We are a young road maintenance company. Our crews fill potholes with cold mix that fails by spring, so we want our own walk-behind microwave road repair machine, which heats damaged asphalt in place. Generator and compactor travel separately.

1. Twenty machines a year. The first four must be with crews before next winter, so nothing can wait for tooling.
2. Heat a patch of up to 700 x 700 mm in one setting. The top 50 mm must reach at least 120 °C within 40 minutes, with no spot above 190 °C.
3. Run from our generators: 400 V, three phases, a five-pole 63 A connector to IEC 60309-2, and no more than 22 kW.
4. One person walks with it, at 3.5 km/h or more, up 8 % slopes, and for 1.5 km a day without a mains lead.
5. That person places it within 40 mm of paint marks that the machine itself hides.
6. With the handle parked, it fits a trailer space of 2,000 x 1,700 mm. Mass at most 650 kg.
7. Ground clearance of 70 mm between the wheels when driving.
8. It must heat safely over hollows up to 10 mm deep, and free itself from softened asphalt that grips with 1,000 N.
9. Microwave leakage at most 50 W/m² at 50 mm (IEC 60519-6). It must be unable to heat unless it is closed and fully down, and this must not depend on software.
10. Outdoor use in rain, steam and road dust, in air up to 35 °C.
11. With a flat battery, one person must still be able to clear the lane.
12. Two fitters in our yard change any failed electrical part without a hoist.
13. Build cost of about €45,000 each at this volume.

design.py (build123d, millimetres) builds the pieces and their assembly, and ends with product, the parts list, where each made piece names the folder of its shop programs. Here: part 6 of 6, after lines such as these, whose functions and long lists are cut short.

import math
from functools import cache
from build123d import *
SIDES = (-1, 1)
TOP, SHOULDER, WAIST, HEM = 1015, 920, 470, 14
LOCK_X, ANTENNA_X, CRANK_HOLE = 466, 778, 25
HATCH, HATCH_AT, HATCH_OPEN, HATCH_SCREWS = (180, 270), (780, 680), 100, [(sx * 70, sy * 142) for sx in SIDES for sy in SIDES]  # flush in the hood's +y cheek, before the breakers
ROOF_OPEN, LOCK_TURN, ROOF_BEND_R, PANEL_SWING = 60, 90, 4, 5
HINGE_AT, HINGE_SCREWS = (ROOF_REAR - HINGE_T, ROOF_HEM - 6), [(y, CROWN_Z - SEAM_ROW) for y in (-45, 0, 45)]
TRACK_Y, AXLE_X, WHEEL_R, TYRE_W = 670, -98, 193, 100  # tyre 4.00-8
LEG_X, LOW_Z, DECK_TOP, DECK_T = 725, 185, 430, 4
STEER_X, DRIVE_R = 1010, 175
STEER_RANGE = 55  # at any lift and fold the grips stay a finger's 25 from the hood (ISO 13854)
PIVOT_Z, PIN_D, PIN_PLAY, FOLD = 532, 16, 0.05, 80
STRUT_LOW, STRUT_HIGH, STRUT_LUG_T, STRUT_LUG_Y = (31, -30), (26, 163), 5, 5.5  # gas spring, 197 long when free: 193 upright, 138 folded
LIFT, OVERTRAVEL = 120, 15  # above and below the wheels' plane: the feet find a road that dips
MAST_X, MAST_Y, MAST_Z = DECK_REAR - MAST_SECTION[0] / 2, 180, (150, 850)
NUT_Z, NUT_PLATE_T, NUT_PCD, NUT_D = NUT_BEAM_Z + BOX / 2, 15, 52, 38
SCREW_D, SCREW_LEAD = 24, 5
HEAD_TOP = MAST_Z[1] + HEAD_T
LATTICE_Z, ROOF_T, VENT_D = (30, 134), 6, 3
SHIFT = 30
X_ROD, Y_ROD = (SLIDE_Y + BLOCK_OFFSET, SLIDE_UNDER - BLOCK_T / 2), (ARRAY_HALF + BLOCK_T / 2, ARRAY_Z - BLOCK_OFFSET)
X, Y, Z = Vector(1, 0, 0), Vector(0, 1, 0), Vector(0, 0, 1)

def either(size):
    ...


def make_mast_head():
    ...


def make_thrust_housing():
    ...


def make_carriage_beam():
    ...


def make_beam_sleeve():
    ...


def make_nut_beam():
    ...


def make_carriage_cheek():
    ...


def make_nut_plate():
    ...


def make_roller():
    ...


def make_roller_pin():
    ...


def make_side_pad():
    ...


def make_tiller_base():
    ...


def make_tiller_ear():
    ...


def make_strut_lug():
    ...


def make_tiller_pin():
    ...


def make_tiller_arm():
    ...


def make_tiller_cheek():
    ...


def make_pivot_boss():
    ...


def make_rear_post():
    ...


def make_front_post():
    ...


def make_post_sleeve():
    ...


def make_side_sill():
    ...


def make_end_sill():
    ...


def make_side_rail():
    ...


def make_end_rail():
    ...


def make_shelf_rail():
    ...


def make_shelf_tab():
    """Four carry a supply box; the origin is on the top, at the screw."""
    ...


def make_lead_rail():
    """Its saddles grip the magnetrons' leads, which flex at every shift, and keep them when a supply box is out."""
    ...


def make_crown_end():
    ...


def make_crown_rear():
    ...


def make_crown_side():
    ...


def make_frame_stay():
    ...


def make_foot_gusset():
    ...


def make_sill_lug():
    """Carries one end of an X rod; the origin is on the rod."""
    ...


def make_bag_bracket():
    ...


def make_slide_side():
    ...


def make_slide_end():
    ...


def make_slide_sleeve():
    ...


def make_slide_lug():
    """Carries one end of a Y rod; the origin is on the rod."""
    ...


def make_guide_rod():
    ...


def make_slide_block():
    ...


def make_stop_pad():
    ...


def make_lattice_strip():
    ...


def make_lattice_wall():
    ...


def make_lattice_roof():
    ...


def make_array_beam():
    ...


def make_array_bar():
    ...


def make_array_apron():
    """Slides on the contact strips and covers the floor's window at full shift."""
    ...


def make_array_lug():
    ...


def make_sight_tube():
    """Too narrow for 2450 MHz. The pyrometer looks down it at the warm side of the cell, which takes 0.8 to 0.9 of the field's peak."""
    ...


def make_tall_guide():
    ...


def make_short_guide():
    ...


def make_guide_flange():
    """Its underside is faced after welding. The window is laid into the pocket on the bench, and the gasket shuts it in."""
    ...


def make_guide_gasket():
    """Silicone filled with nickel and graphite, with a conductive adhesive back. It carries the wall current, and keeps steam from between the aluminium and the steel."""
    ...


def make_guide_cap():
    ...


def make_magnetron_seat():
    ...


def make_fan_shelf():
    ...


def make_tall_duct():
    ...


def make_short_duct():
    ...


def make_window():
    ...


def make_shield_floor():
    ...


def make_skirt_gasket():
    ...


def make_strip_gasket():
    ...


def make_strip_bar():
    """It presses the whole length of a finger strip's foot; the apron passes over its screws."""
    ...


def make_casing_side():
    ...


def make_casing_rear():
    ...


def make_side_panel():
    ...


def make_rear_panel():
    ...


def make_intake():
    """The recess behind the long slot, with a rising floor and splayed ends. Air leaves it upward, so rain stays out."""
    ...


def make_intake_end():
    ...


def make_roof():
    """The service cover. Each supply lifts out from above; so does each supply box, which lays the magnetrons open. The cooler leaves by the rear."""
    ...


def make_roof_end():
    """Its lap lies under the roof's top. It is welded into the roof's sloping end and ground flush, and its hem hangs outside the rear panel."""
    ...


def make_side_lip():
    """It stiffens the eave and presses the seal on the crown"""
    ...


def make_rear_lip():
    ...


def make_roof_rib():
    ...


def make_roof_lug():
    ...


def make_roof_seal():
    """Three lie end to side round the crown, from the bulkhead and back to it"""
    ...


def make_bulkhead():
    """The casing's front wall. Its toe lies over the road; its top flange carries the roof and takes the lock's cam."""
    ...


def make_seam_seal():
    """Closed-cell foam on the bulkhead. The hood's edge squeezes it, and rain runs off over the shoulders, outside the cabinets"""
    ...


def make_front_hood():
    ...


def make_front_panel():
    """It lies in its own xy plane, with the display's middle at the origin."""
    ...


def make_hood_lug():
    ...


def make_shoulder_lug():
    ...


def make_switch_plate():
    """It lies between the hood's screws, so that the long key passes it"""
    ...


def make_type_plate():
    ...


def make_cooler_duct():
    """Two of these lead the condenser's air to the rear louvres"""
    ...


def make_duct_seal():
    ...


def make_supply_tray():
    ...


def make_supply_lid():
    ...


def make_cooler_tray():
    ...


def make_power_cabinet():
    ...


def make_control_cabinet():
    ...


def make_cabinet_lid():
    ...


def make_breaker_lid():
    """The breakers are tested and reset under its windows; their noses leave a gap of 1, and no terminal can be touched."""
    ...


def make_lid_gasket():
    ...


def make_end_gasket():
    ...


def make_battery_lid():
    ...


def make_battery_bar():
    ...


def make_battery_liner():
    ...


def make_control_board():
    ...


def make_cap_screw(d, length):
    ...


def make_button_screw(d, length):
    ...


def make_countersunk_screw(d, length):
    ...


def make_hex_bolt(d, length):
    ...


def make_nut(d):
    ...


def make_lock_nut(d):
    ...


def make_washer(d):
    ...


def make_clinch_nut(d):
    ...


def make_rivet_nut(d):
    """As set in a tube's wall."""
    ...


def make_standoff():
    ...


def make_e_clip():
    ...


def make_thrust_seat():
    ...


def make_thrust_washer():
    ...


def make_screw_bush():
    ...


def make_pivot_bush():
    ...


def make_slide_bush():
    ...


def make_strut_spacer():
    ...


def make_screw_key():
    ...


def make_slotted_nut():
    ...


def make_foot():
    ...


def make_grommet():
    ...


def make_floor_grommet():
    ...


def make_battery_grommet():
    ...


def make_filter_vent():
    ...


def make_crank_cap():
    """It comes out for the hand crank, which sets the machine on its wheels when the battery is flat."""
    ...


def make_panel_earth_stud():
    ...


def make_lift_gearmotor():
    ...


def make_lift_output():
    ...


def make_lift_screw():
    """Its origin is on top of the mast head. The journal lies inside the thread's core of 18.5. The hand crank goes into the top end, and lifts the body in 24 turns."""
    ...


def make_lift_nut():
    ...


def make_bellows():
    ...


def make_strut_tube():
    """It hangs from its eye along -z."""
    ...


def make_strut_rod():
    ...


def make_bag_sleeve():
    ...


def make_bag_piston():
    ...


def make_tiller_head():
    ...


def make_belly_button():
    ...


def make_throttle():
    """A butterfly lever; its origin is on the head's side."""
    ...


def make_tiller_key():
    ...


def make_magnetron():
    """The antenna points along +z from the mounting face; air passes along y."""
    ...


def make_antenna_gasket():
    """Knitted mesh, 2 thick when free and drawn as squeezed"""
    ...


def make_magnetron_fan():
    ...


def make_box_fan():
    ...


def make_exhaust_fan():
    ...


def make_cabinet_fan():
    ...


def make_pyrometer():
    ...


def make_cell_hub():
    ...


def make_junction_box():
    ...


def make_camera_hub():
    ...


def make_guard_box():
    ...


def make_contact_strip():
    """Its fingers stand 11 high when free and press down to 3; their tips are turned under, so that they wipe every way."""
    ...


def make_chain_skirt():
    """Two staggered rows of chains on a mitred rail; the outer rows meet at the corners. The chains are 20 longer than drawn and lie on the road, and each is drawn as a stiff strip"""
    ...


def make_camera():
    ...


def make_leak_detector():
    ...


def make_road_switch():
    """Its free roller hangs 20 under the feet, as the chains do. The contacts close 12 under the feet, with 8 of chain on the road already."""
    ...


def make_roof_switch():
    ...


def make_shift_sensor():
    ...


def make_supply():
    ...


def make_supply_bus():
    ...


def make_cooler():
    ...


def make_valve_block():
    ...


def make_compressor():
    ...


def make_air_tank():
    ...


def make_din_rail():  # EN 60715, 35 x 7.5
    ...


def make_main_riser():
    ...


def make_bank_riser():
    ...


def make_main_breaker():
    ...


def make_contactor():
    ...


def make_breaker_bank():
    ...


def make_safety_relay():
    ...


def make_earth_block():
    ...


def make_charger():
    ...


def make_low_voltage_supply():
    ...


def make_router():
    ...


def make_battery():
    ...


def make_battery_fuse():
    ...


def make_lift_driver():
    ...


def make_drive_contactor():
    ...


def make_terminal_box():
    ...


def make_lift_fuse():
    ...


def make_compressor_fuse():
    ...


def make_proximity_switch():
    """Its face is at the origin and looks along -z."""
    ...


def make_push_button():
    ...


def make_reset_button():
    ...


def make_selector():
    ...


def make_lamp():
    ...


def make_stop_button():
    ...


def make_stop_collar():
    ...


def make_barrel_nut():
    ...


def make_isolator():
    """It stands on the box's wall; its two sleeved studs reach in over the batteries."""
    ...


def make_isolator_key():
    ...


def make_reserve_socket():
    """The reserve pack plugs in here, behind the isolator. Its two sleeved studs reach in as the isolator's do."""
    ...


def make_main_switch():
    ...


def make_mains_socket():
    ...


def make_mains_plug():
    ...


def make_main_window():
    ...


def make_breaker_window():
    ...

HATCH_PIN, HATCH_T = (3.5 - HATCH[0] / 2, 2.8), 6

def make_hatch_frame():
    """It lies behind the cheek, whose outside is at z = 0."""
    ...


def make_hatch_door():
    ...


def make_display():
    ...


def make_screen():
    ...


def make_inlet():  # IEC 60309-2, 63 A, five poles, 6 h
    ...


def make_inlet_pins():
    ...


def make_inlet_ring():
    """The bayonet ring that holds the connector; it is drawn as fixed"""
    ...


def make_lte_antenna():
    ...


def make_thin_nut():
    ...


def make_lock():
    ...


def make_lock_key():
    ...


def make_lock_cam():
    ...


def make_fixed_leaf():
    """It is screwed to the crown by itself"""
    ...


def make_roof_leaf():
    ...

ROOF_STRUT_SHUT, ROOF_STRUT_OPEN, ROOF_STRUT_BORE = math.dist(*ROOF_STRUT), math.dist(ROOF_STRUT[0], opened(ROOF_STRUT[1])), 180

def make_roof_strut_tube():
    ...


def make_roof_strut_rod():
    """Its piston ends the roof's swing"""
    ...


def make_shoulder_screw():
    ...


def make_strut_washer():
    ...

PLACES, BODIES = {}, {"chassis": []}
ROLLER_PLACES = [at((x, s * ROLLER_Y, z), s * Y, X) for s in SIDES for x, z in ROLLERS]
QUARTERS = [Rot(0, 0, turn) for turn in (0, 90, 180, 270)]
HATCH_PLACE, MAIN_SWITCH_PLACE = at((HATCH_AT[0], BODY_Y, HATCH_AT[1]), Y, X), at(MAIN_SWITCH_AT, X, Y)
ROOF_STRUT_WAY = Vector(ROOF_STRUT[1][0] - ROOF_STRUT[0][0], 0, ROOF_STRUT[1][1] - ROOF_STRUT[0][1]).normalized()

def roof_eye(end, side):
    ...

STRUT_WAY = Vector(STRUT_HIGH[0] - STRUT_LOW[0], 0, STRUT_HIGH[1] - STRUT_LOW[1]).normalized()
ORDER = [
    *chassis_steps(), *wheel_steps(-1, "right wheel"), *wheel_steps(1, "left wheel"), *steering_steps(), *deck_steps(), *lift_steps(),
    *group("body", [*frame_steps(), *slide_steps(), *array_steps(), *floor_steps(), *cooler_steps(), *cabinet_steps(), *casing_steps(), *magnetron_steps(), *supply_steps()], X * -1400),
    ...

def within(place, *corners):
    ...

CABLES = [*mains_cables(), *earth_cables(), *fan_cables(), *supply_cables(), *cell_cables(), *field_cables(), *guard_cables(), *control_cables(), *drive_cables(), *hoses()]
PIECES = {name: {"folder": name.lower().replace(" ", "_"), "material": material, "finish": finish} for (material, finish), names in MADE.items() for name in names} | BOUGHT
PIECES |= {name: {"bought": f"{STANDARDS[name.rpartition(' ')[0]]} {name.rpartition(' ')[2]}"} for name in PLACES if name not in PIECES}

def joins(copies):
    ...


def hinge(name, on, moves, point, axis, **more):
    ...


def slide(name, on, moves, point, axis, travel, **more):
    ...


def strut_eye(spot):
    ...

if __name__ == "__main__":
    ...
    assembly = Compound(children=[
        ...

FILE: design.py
        *[place * make_lift_driver() for place in PLACES["Lift driver"]],  # Lift driver
        *[place * make_drive_contactor() for place in PLACES["Drive contactor"]],  # Drive contactor
        *[place * make_terminal_box() for place in PLACES["Terminal box"]],  # Terminal box
        *[place * make_lift_fuse() for place in PLACES["Lift fuse"]],  # Lift fuse
        *[place * make_compressor_fuse() for place in PLACES["Compressor fuse"]],  # Compressor fuse
        *[place * make_cap_screw(5, 10) for place in PLACES["Cap screw M5x10"]],  # Cap screw M5x10
        *[place * make_compressor() for place in PLACES["Compressor"]],  # Compressor
        *[place * make_air_tank() for place in PLACES["Air tank"]],  # Air tank
        *[place * make_cap_screw(6, 12) for place in PLACES["Cap screw M6x12"]],  # Cap screw M6x12
        *[place * make_clinch_nut(4) for place in PLACES["Clinch nut M4"]],  # Clinch nut M4
        *[place * make_battery_liner() for place in PLACES["Battery liner"]],  # Battery liner
        *[place * make_battery() for place in PLACES["Battery"]],  # Battery
        *[place * make_battery_fuse() for place in PLACES["Battery fuse"]],  # Battery fuse
        *[place * make_isolator() for place in PLACES["Isolator"]],  # Isolator
        *[place * make_isolator_key() for place in PLACES["Isolator key"]],  # Isolator key
        *[place * make_reserve_socket() for place in PLACES["Reserve socket"]],  # Reserve socket
        *[place * make_button_screw(4, 8) for place in PLACES["Button screw M4x8"]],  # Button screw M4x8
        *[place * make_battery_grommet() for place in PLACES["Battery grommet"]],  # Battery grommet
        *[place * make_battery_lid() for place in PLACES["Battery lid"]],  # Battery lid
        *[place * make_battery_bar() for place in PLACES["Battery bar"]],  # Battery bar
        *[place * make_roller() for place in PLACES["Roller"]],  # Roller
        *[place * make_roller_pin() for place in PLACES["Roller pin"]],  # Roller pin
        *[place * make_side_pad() for place in PLACES["Side pad"]],  # Side pad
        *[place * make_button_screw(8, 16) for place in PLACES["Button screw M8x16"]],  # Button screw M8x16
        *[place * make_carriage_beam() for place in PLACES["Carriage beam"]],  # Carriage beam
        *[place * make_carriage_cheek() for place in PLACES["Carriage cheek"]],  # Carriage cheek
        *[place * make_beam_sleeve() for place in PLACES["Beam sleeve"]],  # Beam sleeve
        *[place * make_nut_beam() for place in PLACES["Nut beam"]],  # Nut beam
        *[place * make_nut_plate() for place in PLACES["Nut plate"]],  # Nut plate
        *[place * make_washer(8) for place in PLACES["Large washer M8"]],  # Large washer M8
        *[place * make_hex_bolt(8, 20) for place in PLACES["Hex bolt M8x20"]],  # Hex bolt M8x20
        *[place * make_lift_nut() for place in PLACES["Lift nut"]],  # Lift nut
        *[place * make_cap_screw(6, 25) for place in PLACES["Cap screw M6x25"]],  # Cap screw M6x25
        *[place * make_bellows() for place in PLACES["Bellows"]],  # Bellows
        *[place * make_mast_head() for place in PLACES["Mast head"]],  # Mast head
        *[place * make_thrust_housing() for place in PLACES["Thrust housing"]],  # Thrust housing
        *[place * make_screw_bush() for place in PLACES["Screw bush"]],  # Screw bush
        *[place * make_thrust_seat() for place in PLACES["Thrust seat"]],  # Thrust seat
        *[place * make_thrust_washer() for place in PLACES["Thrust washer"]],  # Thrust washer
        *[place * make_lift_screw() for place in PLACES["Lift screw"]],  # Lift screw
        *[place * make_slotted_nut() for place in PLACES["Slotted nut"]],  # Slotted nut
        *[place * make_screw_key() for place in PLACES["Screw key"]],  # Screw key
        *[place * make_lift_gearmotor() for place in PLACES["Lift gearmotor"]],  # Lift gearmotor
        *[place * make_lift_output() for place in PLACES["Lift output"]],  # Lift output
        *[place * make_cap_screw(6, 70) for place in PLACES["Cap screw M6x70"]],  # Cap screw M6x70
        *[place * make_hex_bolt(10, 30) for place in PLACES["Hex bolt M10x30"]],  # Hex bolt M10x30
        *[place * make_proximity_switch() for place in PLACES["Proximity switch"]],  # Proximity switch
        *[place * make_thin_nut() for place in PLACES["Thin nut"]],  # Thin nut
        *[place * make_end_sill() for place in PLACES["End sill"]],  # End sill
        *[place * make_front_post() for place in PLACES["Front post"]],  # Front post
        *[place * make_post_sleeve() for place in PLACES["Post sleeve"]],  # Post sleeve
        *[place * make_side_sill() for place in PLACES["Side sill"]],  # Side sill
        *[place * make_rear_post() for place in PLACES["Rear post"]],  # Rear post
        *[place * make_side_rail() for place in PLACES["Side rail"]],  # Side rail
        *[place * make_end_rail() for place in PLACES["End rail"]],  # End rail
        *[place * make_shelf_rail() for place in PLACES["Shelf rail"]],  # Shelf rail

        *[place * make_lead_rail() for place in PLACES["Lead rail"]],  # Lead rail
        *[place * make_shelf_tab() for place in PLACES["Shelf tab"]],  # Shelf tab
        *[place * make_crown_end() for place in PLACES["Crown end"]],  # Crown end
        *[place * make_crown_rear() for place in PLACES["Crown rear"]],  # Crown rear
        *[place * make_crown_side() for place in PLACES["Crown side"]],  # Crown side
        *[place * make_frame_stay() for place in PLACES["Frame stay"]],  # Frame stay
        *[place * make_foot_gusset() for place in PLACES["Foot gusset"]],  # Foot gusset
        *[place * make_sill_lug() for place in PLACES["Sill lug"]],  # Sill lug
        *[place * make_bag_bracket() for place in PLACES["Bag bracket"]],  # Bag bracket
        *[place * make_rivet_nut(5) for place in PLACES["Rivet nut M5"]],  # Rivet nut M5
        *[place * make_rivet_nut(6) for place in PLACES["Rivet nut M6"]],  # Rivet nut M6
        *[place * make_rivet_nut(4) for place in PLACES["Rivet nut M4"]],  # Rivet nut M4
        *[place * make_foot() for place in PLACES["Foot"]],  # Foot
        *[place * make_slide_block() for place in PLACES["Slide block"]],  # Slide block
        *[place * make_slide_bush() for place in PLACES["Slide bush"]],  # Slide bush
        *[place * make_guide_rod() for place in PLACES["Guide rod"]],  # Guide rod
        *[place * make_stop_pad() for place in PLACES["Stop pad"]],  # Stop pad
        *[place * make_cap_screw(8, 20) for place in PLACES["Cap screw M8x20"]],  # Cap screw M8x20
        *[place * make_slide_side() for place in PLACES["Slide side"]],  # Slide side
        *[place * make_slide_end() for place in PLACES["Slide end"]],  # Slide end
        *[place * make_slide_sleeve() for place in PLACES["Slide sleeve"]],  # Slide sleeve
        *[place * make_slide_lug() for place in PLACES["Slide lug"]],  # Slide lug
        *[place * make_cap_screw(6, 45) for place in PLACES["Cap screw M6x45"]],  # Cap screw M6x45
        *[place * make_lattice_strip() for place in PLACES["Lattice strip"]],  # Lattice strip
        *[place * make_lattice_wall() for place in PLACES["Lattice wall"]],  # Lattice wall
        *[place * make_lattice_roof() for place in PLACES["Lattice roof"]],  # Lattice roof
        *[place * make_array_bar() for place in PLACES["Array bar"]],  # Array bar
        *[place * make_array_beam() for place in PLACES["Array beam"]],  # Array beam
        *[place * make_array_apron() for place in PLACES["Array apron"]],  # Array apron
        *[place * make_array_lug() for place in PLACES["Array lug"]],  # Array lug
        *[place * make_sight_tube() for place in PLACES["Sight tube"]],  # Sight tube
        *[place * make_pyrometer() for place in PLACES["Pyrometer"]],  # Pyrometer
        *[place * make_guide_flange() for place in PLACES["Guide flange"]],  # Guide flange
        *[place * make_tall_guide() for place in PLACES["Tall guide"]],  # Tall guide
        *[place * make_guide_cap() for place in PLACES["Guide cap"]],  # Guide cap
        *[place * make_magnetron_seat() for place in PLACES["Magnetron seat"]],  # Magnetron seat
        *[place * make_tall_duct() for place in PLACES["Tall duct"]],  # Tall duct
        *[place * make_fan_shelf() for place in PLACES["Fan shelf"]],  # Fan shelf
        *[place * make_window() for place in PLACES["Window"]],  # Window
        *[place * make_guide_gasket() for place in PLACES["Guide gasket"]],  # Guide gasket
        *[place * make_short_guide() for place in PLACES["Short guide"]],  # Short guide
        *[place * make_short_duct() for place in PLACES["Short duct"]],  # Short duct
        *[place * make_cap_screw(6, 16) for place in PLACES["Cap screw M6x16"]],  # Cap screw M6x16
        *[place * make_cell_hub() for place in PLACES["Cell hub"]],  # Cell hub
        *[place * make_magnetron_fan() for place in PLACES["Magnetron fan"]],  # Magnetron fan
        *[place * make_cap_screw(4, 45) for place in PLACES["Cap screw M4x45"]],  # Cap screw M4x45
        *[place * make_bag_sleeve() for place in PLACES["Bag sleeve"]],  # Bag sleeve
        *[place * make_bag_piston() for place in PLACES["Bag piston"]],  # Bag piston
        *[place * make_cap_screw(8, 40) for place in PLACES["Cap screw M8x40"]],  # Cap screw M8x40
        *[place * make_shift_sensor() for place in PLACES["Shift sensor"]],  # Shift sensor
        *[place * make_cap_screw(4, 25) for place in PLACES["Cap screw M4x25"]],  # Cap screw M4x25
        *[place * make_shield_floor() for place in PLACES["Shield floor"]],  # Shield floor
        *[place * make_floor_grommet() for place in PLACES["Floor grommet"]],  # Floor grommet
        *[place * make_strip_gasket() for place in PLACES["Strip gasket"]],  # Strip gasket
        *[place * make_contact_strip() for place in PLACES["Contact strip"]],  # Contact strip
        *[place * make_strip_bar() for place in PLACES["Strip bar"]],  # Strip bar
        *[place * make_countersunk_screw(4, 10) for place in PLACES["Countersunk screw M4x10"]],  # Countersunk screw M4x10
        *[place * make_skirt_gasket() for place in PLACES["Skirt gasket"]],  # Skirt gasket
        *[place * make_chain_skirt() for place in PLACES["Chain skirt"]],  # Chain skirt
        *[place * make_button_screw(4, 10) for place in PLACES["Button screw M4x10"]],  # Button screw M4x10
        *[place * make_camera() for place in PLACES["Camera"]],  # Camera
        *[place * make_leak_detector() for place in PLACES["Leak detector"]],  # Leak detector
        *[place * make_road_switch() for place in PLACES["Road switch"]],  # Road switch
        *[place * make_button_screw(6, 16) for place in PLACES["Button screw M6x16"]],  # Button screw M6x16
        *[place * make_cooler_tray() for place in PLACES["Cooler tray"]],  # Cooler tray
        *[place * make_cooler() for place in PLACES["Cooler"]],  # Cooler
        *[place * make_button_screw(6, 12) for place in PLACES["Button screw M6x12"]],  # Button screw M6x12
        *[place * make_duct_seal() for place in PLACES["Duct seal"]],  # Duct seal
        *[place * make_bulkhead() for place in PLACES["Bulkhead"]],  # Bulkhead
        *[place * make_clinch_nut(5) for place in PLACES["Clinch nut M5"]],  # Clinch nut M5
        *[place * make_grommet() for place in PLACES["Grommet"]],  # Grommet
        *[place * make_valve_block() for place in PLACES["Valve block"]],  # Valve block
        *[place * make_junction_box() for place in PLACES["Junction box"]],  # Junction box
        *[place * make_camera_hub() for place in PLACES["Camera hub"]],  # Camera hub
        *[place * make_guard_box() for place in PLACES["Guard box"]],  # Guard box
        *[place * make_roof_switch() for place in PLACES["Roof switch"]],  # Roof switch
        *[place * make_seam_seal() for place in PLACES["Seam seal"]],  # Seam seal
        *[place * make_button_screw(5, 10) for place in PLACES["Button screw M5x10"]],  # Button screw M5x10
        *[place * make_button_screw(5, 12) for place in PLACES["Button screw M5x12"]],  # Button screw M5x12
        *[place * make_power_cabinet() for place in PLACES["Power cabinet"]],  # Power cabinet
        *[place * make_panel_earth_stud() for place in PLACES["Panel earth stud"]],  # Panel earth stud
        *[place * make_filter_vent() for place in PLACES["Filter vent"]],  # Filter vent
        *[place * make_control_cabinet() for place in PLACES["Control cabinet"]],  # Control cabinet
        *[place * make_standoff() for place in PLACES["Standoff"]],  # Standoff
        *[place * make_control_board() for place in PLACES["Control board"]],  # Control board
        *[place * make_cap_screw(3, 6) for place in PLACES["Cap screw M3x6"]],  # Cap screw M3x6
        *[place * make_din_rail() for place in PLACES["DIN rail"]],  # DIN rail
        *[place * make_button_screw(5, 8) for place in PLACES["Button screw M5x8"]],  # Button screw M5x8
        *[place * make_contactor() for place in PLACES["Contactor"]],  # Contactor
        *[place * make_main_riser() for place in PLACES["Main riser"]],  # Main riser
        *[place * make_earth_block() for place in PLACES["Earth block"]],  # Earth block
        *[place * make_safety_relay() for place in PLACES["Safety relay"]],  # Safety relay
        *[place * make_bank_riser() for place in PLACES["Bank riser"]],  # Bank riser
        *[place * make_router() for place in PLACES["Router"]],  # Router
        *[place * make_low_voltage_supply() for place in PLACES["Low voltage supply"]],  # Low voltage supply
        *[place * make_charger() for place in PLACES["Charger"]],  # Charger
        *[place * make_main_breaker() for place in PLACES["Main breaker"]],  # Main breaker
        *[place * make_breaker_bank() for place in PLACES["Breaker bank"]],  # Breaker bank
        *[place * make_button_screw(5, 16) for place in PLACES["Button screw M5x16"]],  # Button screw M5x16
        *[place * make_casing_side() for place in PLACES["Casing side"]],  # Casing side
        *[place * make_magnetron() for place in PLACES["Magnetron"]],  # Magnetron
        *[place * make_antenna_gasket() for place in PLACES["Antenna gasket"]],  # Antenna gasket
        *[place * make_cap_screw(4, 8) for place in PLACES["Cap screw M4x8"]],  # Cap screw M4x8
        *[place * make_supply_tray() for place in PLACES["Supply tray"]],  # Supply tray
        *[place * make_box_fan() for place in PLACES["Box fan"]],  # Box fan
        *[place * make_button_screw(4, 12) for place in PLACES["Button screw M4x12"]],  # Button screw M4x12
        *[place * make_supply_bus() for place in PLACES["Supply bus"]],  # Supply bus
        *[place * make_button_screw(6, 10) for place in PLACES["Button screw M6x10"]],  # Button screw M6x10
        *[place * make_supply() for place in PLACES["Supply"]],  # Supply
        *[place * make_supply_lid() for place in PLACES["Supply lid"]],  # Supply lid
        *[place * make_washer(10) for place in PLACES["Washer M10"]],  # Washer M10
        *[place * make_hex_bolt(10, 110) for place in PLACES["Hex bolt M10x110"]],  # Hex bolt M10x110
        *[place * make_lock_nut(10) for place in PLACES["Lock nut M10"]],  # Lock nut M10
        *[place * make_side_panel() for place in PLACES["Side panel"]],  # Side panel
        *[place * make_intake() for place in PLACES["Intake"]],  # Intake
        *[place * make_intake_end() for place in PLACES["Intake end"]],  # Intake end
        *[place * make_mains_socket() for place in PLACES["Mains socket"]],  # Mains socket
        *[place * make_mains_plug() for place in PLACES["Mains plug"]],  # Mains plug
        *[place * make_cabinet_fan() for place in PLACES["Cabinet fan"]],  # Cabinet fan
        *[place * make_cap_screw(4, 35) for place in PLACES["Cap screw M4x35"]],  # Cap screw M4x35
        *[place * make_cabinet_lid() for place in PLACES["Cabinet lid"]],  # Cabinet lid
        *[place * make_lid_gasket() for place in PLACES["Lid gasket"]],  # Lid gasket
        *[place * make_end_gasket() for place in PLACES["End gasket"]],  # End gasket
        *[place * make_breaker_lid() for place in PLACES["Breaker lid"]],  # Breaker lid
        *[place * make_main_window() for place in PLACES["Main window"]],  # Main window
        *[place * make_breaker_window() for place in PLACES["Breaker window"]],  # Breaker window
        *[place * make_front_hood() for place in PLACES["Front hood"]],  # Front hood
        *[place * make_front_panel() for place in PLACES["Front panel"]],  # Front panel
        *[place * make_hood_lug() for place in PLACES["Hood lug"]],  # Hood lug
        *[place * make_shoulder_lug() for place in PLACES["Shoulder lug"]],  # Shoulder lug
        *[place * make_switch_plate() for place in PLACES["Switch plate"]],  # Switch plate
        *[place * make_roof_rib() for place in PLACES["Roof rib"]],  # Roof rib
        *[place * make_cap_screw(5, 20) for place in PLACES["Cap screw M5x20"]],  # Cap screw M5x20
        *[place * make_display() for place in PLACES["Display"]],  # Display
        *[place * make_screen() for place in PLACES["Screen"]],  # Screen
        *[place * make_nut(4) for place in PLACES["Nut M4"]],  # Nut M4
        *[place * make_reset_button() for place in PLACES["Reset button"]],  # Reset button
        *[place * make_push_button() for place in PLACES["Push button"]],  # Push button
        *[place * make_selector() for place in PLACES["Selector"]],  # Selector
        *[place * make_lamp() for place in PLACES["Lamp"]],  # Lamp
        *[place * make_stop_collar() for place in PLACES["Stop collar"]],  # Stop collar
        *[place * make_stop_button() for place in PLACES["Stop button"]],  # Stop button
        *[place * make_barrel_nut() for place in PLACES["Barrel nut"]],  # Barrel nut
        *[place * make_inlet() for place in PLACES["Inlet"]],  # Inlet
        *[place * make_inlet_pins() for place in PLACES["Inlet pins"]],  # Inlet pins
        *[place * make_inlet_ring() for place in PLACES["Inlet ring"]],  # Inlet ring
        *[place * make_nut(5) for place in PLACES["Nut M5"]],  # Nut M5
        *[place * make_hatch_frame() for place in PLACES["Hatch frame"]],  # Hatch frame
        *[place * make_hatch_door() for place in PLACES["Hatch door"]],  # Hatch door
        *[place * make_main_switch() for place in PLACES["Main switch"]],  # Main switch
        *[place * make_type_plate() for place in PLACES["Type plate"]],  # Type plate
        *[place * make_crank_cap() for place in PLACES["Crank cap"]],  # Crank cap
        *[place * make_lte_antenna() for place in PLACES["LTE antenna"]],  # LTE antenna
        *[place * make_roof_seal() for place in PLACES["Roof seal"]],  # Roof seal
        *[place * make_roof() for place in PLACES["Roof"]],  # Roof
        *[place * make_roof_end() for place in PLACES["Roof end"]],  # Roof end
        *[place * make_rear_lip() for place in PLACES["Rear lip"]],  # Rear lip
        *[place * make_side_lip() for place in PLACES["Side lip"]],  # Side lip
        *[place * make_roof_lug() for place in PLACES["Roof lug"]],  # Roof lug
        *[place * make_fixed_leaf() for place in PLACES["Fixed leaf"]],  # Fixed leaf
        *[place * make_roof_leaf() for place in PLACES["Roof leaf"]],  # Roof leaf
        *[place * make_lock() for place in PLACES["Lock"]],  # Lock
        *[place * make_lock_key() for place in PLACES["Lock key"]],  # Lock key
        *[place * make_lock_cam() for place in PLACES["Lock cam"]],  # Lock cam
        *[place * make_strut_washer() for place in PLACES["Strut washer"]],  # Strut washer
        *[place * make_roof_strut_rod() for place in PLACES["Roof strut rod"]],  # Roof strut rod
        *[place * make_roof_strut_tube() for place in PLACES["Roof strut tube"]],  # Roof strut tube
        *[place * make_shoulder_screw() for place in PLACES["Shoulder screw"]],  # Shoulder screw
        *[place * make_casing_rear() for place in PLACES["Casing rear"]],  # Casing rear
        *[place * make_exhaust_fan() for place in PLACES["Exhaust fan"]],  # Exhaust fan
        *[place * make_rear_panel() for place in PLACES["Rear panel"]],  # Rear panel
        *[place * make_cooler_duct() for place in PLACES["Cooler duct"]],  # Cooler duct
        *[place * make_tiller_base() for place in PLACES["Tiller base"]],  # Tiller base
        *[place * make_strut_lug() for place in PLACES["Strut lug"]],  # Strut lug
        *[place * make_tiller_ear() for place in PLACES["Tiller ear"]],  # Tiller ear
        *[place * make_tiller_arm() for place in PLACES["Tiller arm"]],  # Tiller arm
        *[place * make_tiller_cheek() for place in PLACES["Tiller cheek"]],  # Tiller cheek
        *[place * make_pivot_boss() for place in PLACES["Pivot boss"]],  # Pivot boss
        *[place * make_pivot_bush() for place in PLACES["Pivot bush"]],  # Pivot bush
        *[place * make_tiller_head() for place in PLACES["Tiller head"]],  # Tiller head
        *[place * make_belly_button() for place in PLACES["Belly button"]],  # Belly button
        *[place * make_throttle() for place in PLACES["Throttle"]],  # Throttle
        *[place * make_tiller_key() for place in PLACES["Tiller key"]],  # Tiller key
        *[place * make_tiller_pin() for place in PLACES["Tiller pin"]],  # Tiller pin
        *[place * make_e_clip() for place in PLACES["E-clip"]],  # E-clip
        *[place * make_strut_rod() for place in PLACES["Strut rod"]],  # Strut rod
        *[place * make_strut_tube() for place in PLACES["Strut tube"]],  # Strut tube
        *[place * make_strut_spacer() for place in PLACES["Strut spacer"]],  # Strut spacer
        *[place * make_cap_screw(8, 35) for place in PLACES["Cap screw M8x35"]],  # Cap screw M8x35
        *[place * make_lock_nut(8) for place in PLACES["Lock nut M8"]],  # Lock nut M8
        *[place * make_cap_screw(8, 70) for place in PLACES["Cap screw M8x70"]],  # Cap screw M8x70
    ])
    product = {
        "name": "FT-3 microwave road patcher",
        "yearly": 20,
        "pieces": PIECES,
        "bodies": BODIES,
        "joins": joins(zip([name for name in PLACES for _ in PLACES[name]], assembly.children)),
        "joints": [
            hinge("right wheel", "chassis", "right wheel", (AXLE_X, -TRACK_Y, WHEEL_R), Y), hinge("left wheel", "chassis", "left wheel", (AXLE_X, TRACK_Y, WHEEL_R), Y),
            hinge("steer", "chassis", "steering", (STEER_X, 0, DECK_TOP), Z, range=list(either(STEER_RANGE)), holds_by="hand"),
            hinge("travel", "steering", "drive wheel", (STEER_X, 0, DRIVE_R), Y),
            hinge("fold", "steering", "tiller", (STEER_X, 0, PIVOT_Z), Y, range=[0, FOLD], holds_by=["Strut tube-1", "Strut rod-1"]),
            hinge("strut swing", "steering", "strut rod", strut_eye(STRUT_LOW), Y, range=[0, 80]),
            slide("strut stroke", "strut rod", "strut tube", strut_eye(STRUT_LOW), STRUT_WAY, (-56, 0)),
            slide("lift", "chassis", "body", (MAST_X, 0, NUT_Z), Z, (-OVERTRAVEL, LIFT)),
            hinge("lift screw", "chassis", "lift screw", (MAST_X, 0, HEAD_TOP), Z),
            *[hinge(f"roller {k}", "body", f"roller {k}", place.position, Y) for k, place in enumerate(ROLLER_PLACES, 1)],
            slide("shift x", "body", "cross slide", (0, 0, X_ROD[1]), X, either(SHIFT)),
            slide("shift y", "cross slide", "array", (0, 0, Y_ROD[1]), Y, either(SHIFT)),
            hinge("roof", "body", "roof", (HINGE_AT[0], 0, HINGE_AT[1]), -Y, range=[0, ROOF_OPEN], after={"lock": LOCK_TURN}, holds_by=["Roof strut tube-1", "Roof strut rod-1"]),
            hinge("lock", "roof", "lock cam", (LOCK_X, 0, TOP), Z, range=[0, LOCK_TURN], holds_by=["Lock key-1", "Lock-1"]),
            *[hinge(f"roof strut swing {k}", "body", f"roof strut rod {k}", roof_eye(0, side), Y, range=[0, 20]) for k, side in enumerate(SIDES, 1)],
            *[slide(f"roof strut stroke {k}", f"roof strut rod {k}", f"roof strut tube {k}", roof_eye(0, side), ROOF_STRUT_WAY, (0, ROOF_STRUT_OPEN - ROOF_STRUT_SHUT)) for k, side in enumerate(SIDES, 1)],
            hinge("hatch", "body", "hatch", within(HATCH_PLACE, (HATCH_PIN[0], 0, HATCH_PIN[1]))[0], Z, range=[0, HATCH_OPEN], holds_by=["Hatch door-1", "Hatch frame-1"]),
        ],
        "stops": [
            *[{"joint": "steer", "at": end, "between": ["Yoke plate-1", "Steering stop-1"]} for end in either(STEER_RANGE)],
            *[{"joint": "fold", "at": end, "between": ["Tiller cheek-1", "Tiller pin-2"]} for end in (0, FOLD)],
            {"joint": "lift", "at": -OVERTRAVEL, "between": ["Roller-1", "Buffer-1"]}, {"joint": "lift", "at": LIFT, "between": ["Roller-2", "Buffer-3"]},
            {"joint": "shift x", "at": SHIFT, "between": ["Slide block-1", "Stop pad-1"]}, {"joint": "shift x", "at": -SHIFT, "between": ["Slide block-1", "Stop pad-2"]},
            {"joint": "shift y", "at": SHIFT, "between": ["Slide block-5", "Stop pad-9"]}, {"joint": "shift y", "at": -SHIFT, "between": ["Slide block-5", "Stop pad-10"]},
            {"joint": "roof", "at": 0, "between": ["Roof-1", "Bulkhead-1"]}, {"joint": "roof", "at": ROOF_OPEN, "between": ["Roof strut rod-1", "Roof strut tube-1"]},
        ],
        "loops": [{"between": ["strut tube", "tiller"], "at": strut_eye(STRUT_HIGH), "axis": list(Y)},
                  *[{"between": [f"roof strut tube {k}", "roof"], "at": roof_eye(1, side), "axis": list(Y)} for k, side in enumerate(SIDES, 1)]],
        "couples": [{"follows": "lift screw", "drive": "lift", "ratio": -360 / SCREW_LEAD, "between": ["Lift screw-1", "Lift nut-1"], "unit": True},
                    *[{"follows": f"roller {k}", "drive": "lift", "between": [f"Roller-{k}", f"Mast rail-{2 if k < 3 else 1}"], "friction": True} for k in range(1, 5)]],
        "springs": [{"copy": "Bellows-1", "from": ["body", [MAST_X, 0, NUT_Z + NUT_PLATE_T]], "to": ["chassis", [MAST_X, 0, MAST_Z[1]]]}],
        "bends": [[f"Contact strip-{k}", "Array apron-1"] for k in range(1, len(QUARTERS) + 1)],
        "rolls": {"along": list(X), "wheels": [["right wheel", "Tyre-1"], ["left wheel", "Tyre-2"], ["travel", "Drive tyre-1"]], "driven_by": "travel"},
        "drives": [
            {"joint": "travel", "by": ["Drive motor-1", "Drive hub-1"], "rated": 110, "peak": 260, "speed": 364, "brake": True},  # 2.8 N m at 2730 rpm, 45:1, 88 %; 4 km/h
            {"joint": "lift", "by": ["Lift gearmotor-1", "Lift output-1"], "rated": 5500, "peak": 8000, "speed": 10, "brake": True},  # 0.8 N m, 25:1, 65 %, screw 35 %; the screw locks itself
            {"joint": "shift x", "by": ["Bag sleeve-1", "Bag piston-1"], "rated": 500, "peak": 1500, "speed": 15},
            {"joint": "shift y", "by": ["Bag sleeve-5", "Bag piston-5"], "rated": 500, "peak": 1500, "speed": 15},
        ],
        "tools": [{"on": "Lattice roof-1", "at": [0, 0, LATTICE_Z[0]], "payload_kg": 0}],
        # Rails and what hangs on them
        # 400 V from a 63 A feed: inlet, main switch, plug, 40 A residual-current and overcurrent breaker, two contactors in series, 2 x 25 A three-pole breakers, two supply bars, 16 supplies of 1.3 kW
        #   (17 A a pole at most); 4.1 kV 0.285 A and 3.3 V 10 A from each (92 %) to its magnetron, which gives 0.91 kW: 14.5 kW in all, of which 2 % comes back.
        #   A supply's output floats, and its anode current returns by a lead of its own in the same plug; no earth lead carries working current.
        # 230 V, 10 A breaker ahead of the contactors: air conditioner (2.5 A), 24 V supply (2 A), charger (1.9 A; it pauses while the machine heats).
        #   The charger's remote-off input has a two-core lead from the board's safety plug, whose HEATING pin is at 24 V while the mains contactors are in.
        #   Six supplies on L1 take 34 A, five and the 230 V loads on L2 33 A, five on L3 28 A: 21.8 kW.
        # Earth block: bulkhead, and from there chassis, array and frame; from the frame, each cover and the array's second lead. The front hood is earthed at the inlet, the supply boxes by their bars,
        #   the power cabinet at the earth block, the control cabinet at the charger's earth terminal, and each lid at its cabinet.
        # 24 V, 20 A supply, live when plugged in: 2 cabinet fans, 0.7 A; junction boxes, 16 A (16 magnetron fans, 16 pyrometers and 16 cut-outs through the cell hubs; 8 box fans through the supply bars;
        #   4 exhaust fans, 5 leak detectors, 2 shift sensors, the proportional valves). The exhaust fans move 1400 m3/h, which 7.3 kW warm by 16 K.
        #   The air conditioner blows its condenser's heat out through the rear louvres. Each cabinet's fan draws 16 m3/h of the cold air against 300 Pa of hose and filters,
        #   and 80 W warm that by 15 K at most; the rest falls to the magnetrons.
        # 24 V, 40 Ah battery: 100 A fuse on its pole, isolator; behind it the reserve pack's socket; 80 A fuse and drive contactor; traction driver (42 A, 100 A peak: wheel motor, brake, Hall sensors, tiller head, park switch);
        #   40 A fuse and lift driver (15 A, 30 A peak: lift motor, lower limit switch, pressure switch); from its relay, 15 A fuse and compressor (8 A).
        #   Ahead of the contactor, by a 20 A fuse and the charging lead: control board (2.2 A with display, camera hub, cameras, router, safety relay and coils), so the machine drives when unplugged.
        #   Buttons, selectors and lamps go to the display's inputs and outputs. The camera hub has its own video lead to the display, where the driver lines the corners up with the paint marks.
        # Terminal box on the mast: the board's stop and interlock lead and the upper limit switch end here. One lead takes the safety relay's output to the drive contactor's coil.
        #   One takes the driving relay's contact and the upper limit to the traction driver, and brings back the tiller's lift buttons; it needs both releases, so the machine travels only with the body right up.
        #   One takes the driving relay's contact, the lift buttons, the upper limit and the road signal to the lift driver, and brings back the lower limit.
        #   Lowering runs on by 14 after the last road switch has closed, 12 above the road, so the body stands on its feet; the lower limit switch ends it in any case.
        # Safety relay, without any software of the board. Inputs, each with two channels: stop button; guard box; leak detectors and cut-outs in series. The reset button has its own lead to it.
        #   The guard box gives its signal only if the roof is shut and each road switch is closed and has opened at the last lift, so a stuck lever bars heating.
        #   Outputs: one to each mains contactor, both read back by mirror contacts and armed by the reset button; one to the drive contactor; one to the valve block. Any input drops both mains contactors.
        #   The stop button also drops the drive contactor and the valve block, whose dump valve vents its feed; dead valves shut the bags, which then hold the array, in transport too.
        #   The board's heating relay only asks the safety relay for heat, and the board reads back what it does. Its driving relay blocks travel and lift during heating.
        "cables": CABLES,
        "order": ORDER,
        "show": [
            {"move": {"lift": LIFT, "fold": 50}, "seconds": 1.2}, {"move": {"steer": 30}, "seconds": 0.5}, {"move": {"steer": 0}, "seconds": 0.5}, {"move": {"travel": 200}, "seconds": 1.2},
            {"move": {"lift": 0, "fold": 0}, "seconds": 1.2}, {"move": {"shift x": SHIFT, "shift y": -SHIFT}, "seconds": 0.5}, {"move": {"shift x": -SHIFT, "shift y": SHIFT}, "seconds": 0.6},
            {"move": {"shift x": 0, "shift y": 0}, "seconds": 0.4},
        ],
        "spec": {"size": [1750, 1500, None], "grams": 550000, "volts": 400, "watts": 22000,
                 "work": [{"drive": "lift", "by": "motor", "out": "lift", "travel": LIFT + OVERTRAVEL, "newtons": 1000, "rated": 5500}]},  # on top of the body's own 3700 N: skirts pulled out of soft asphalt
    }
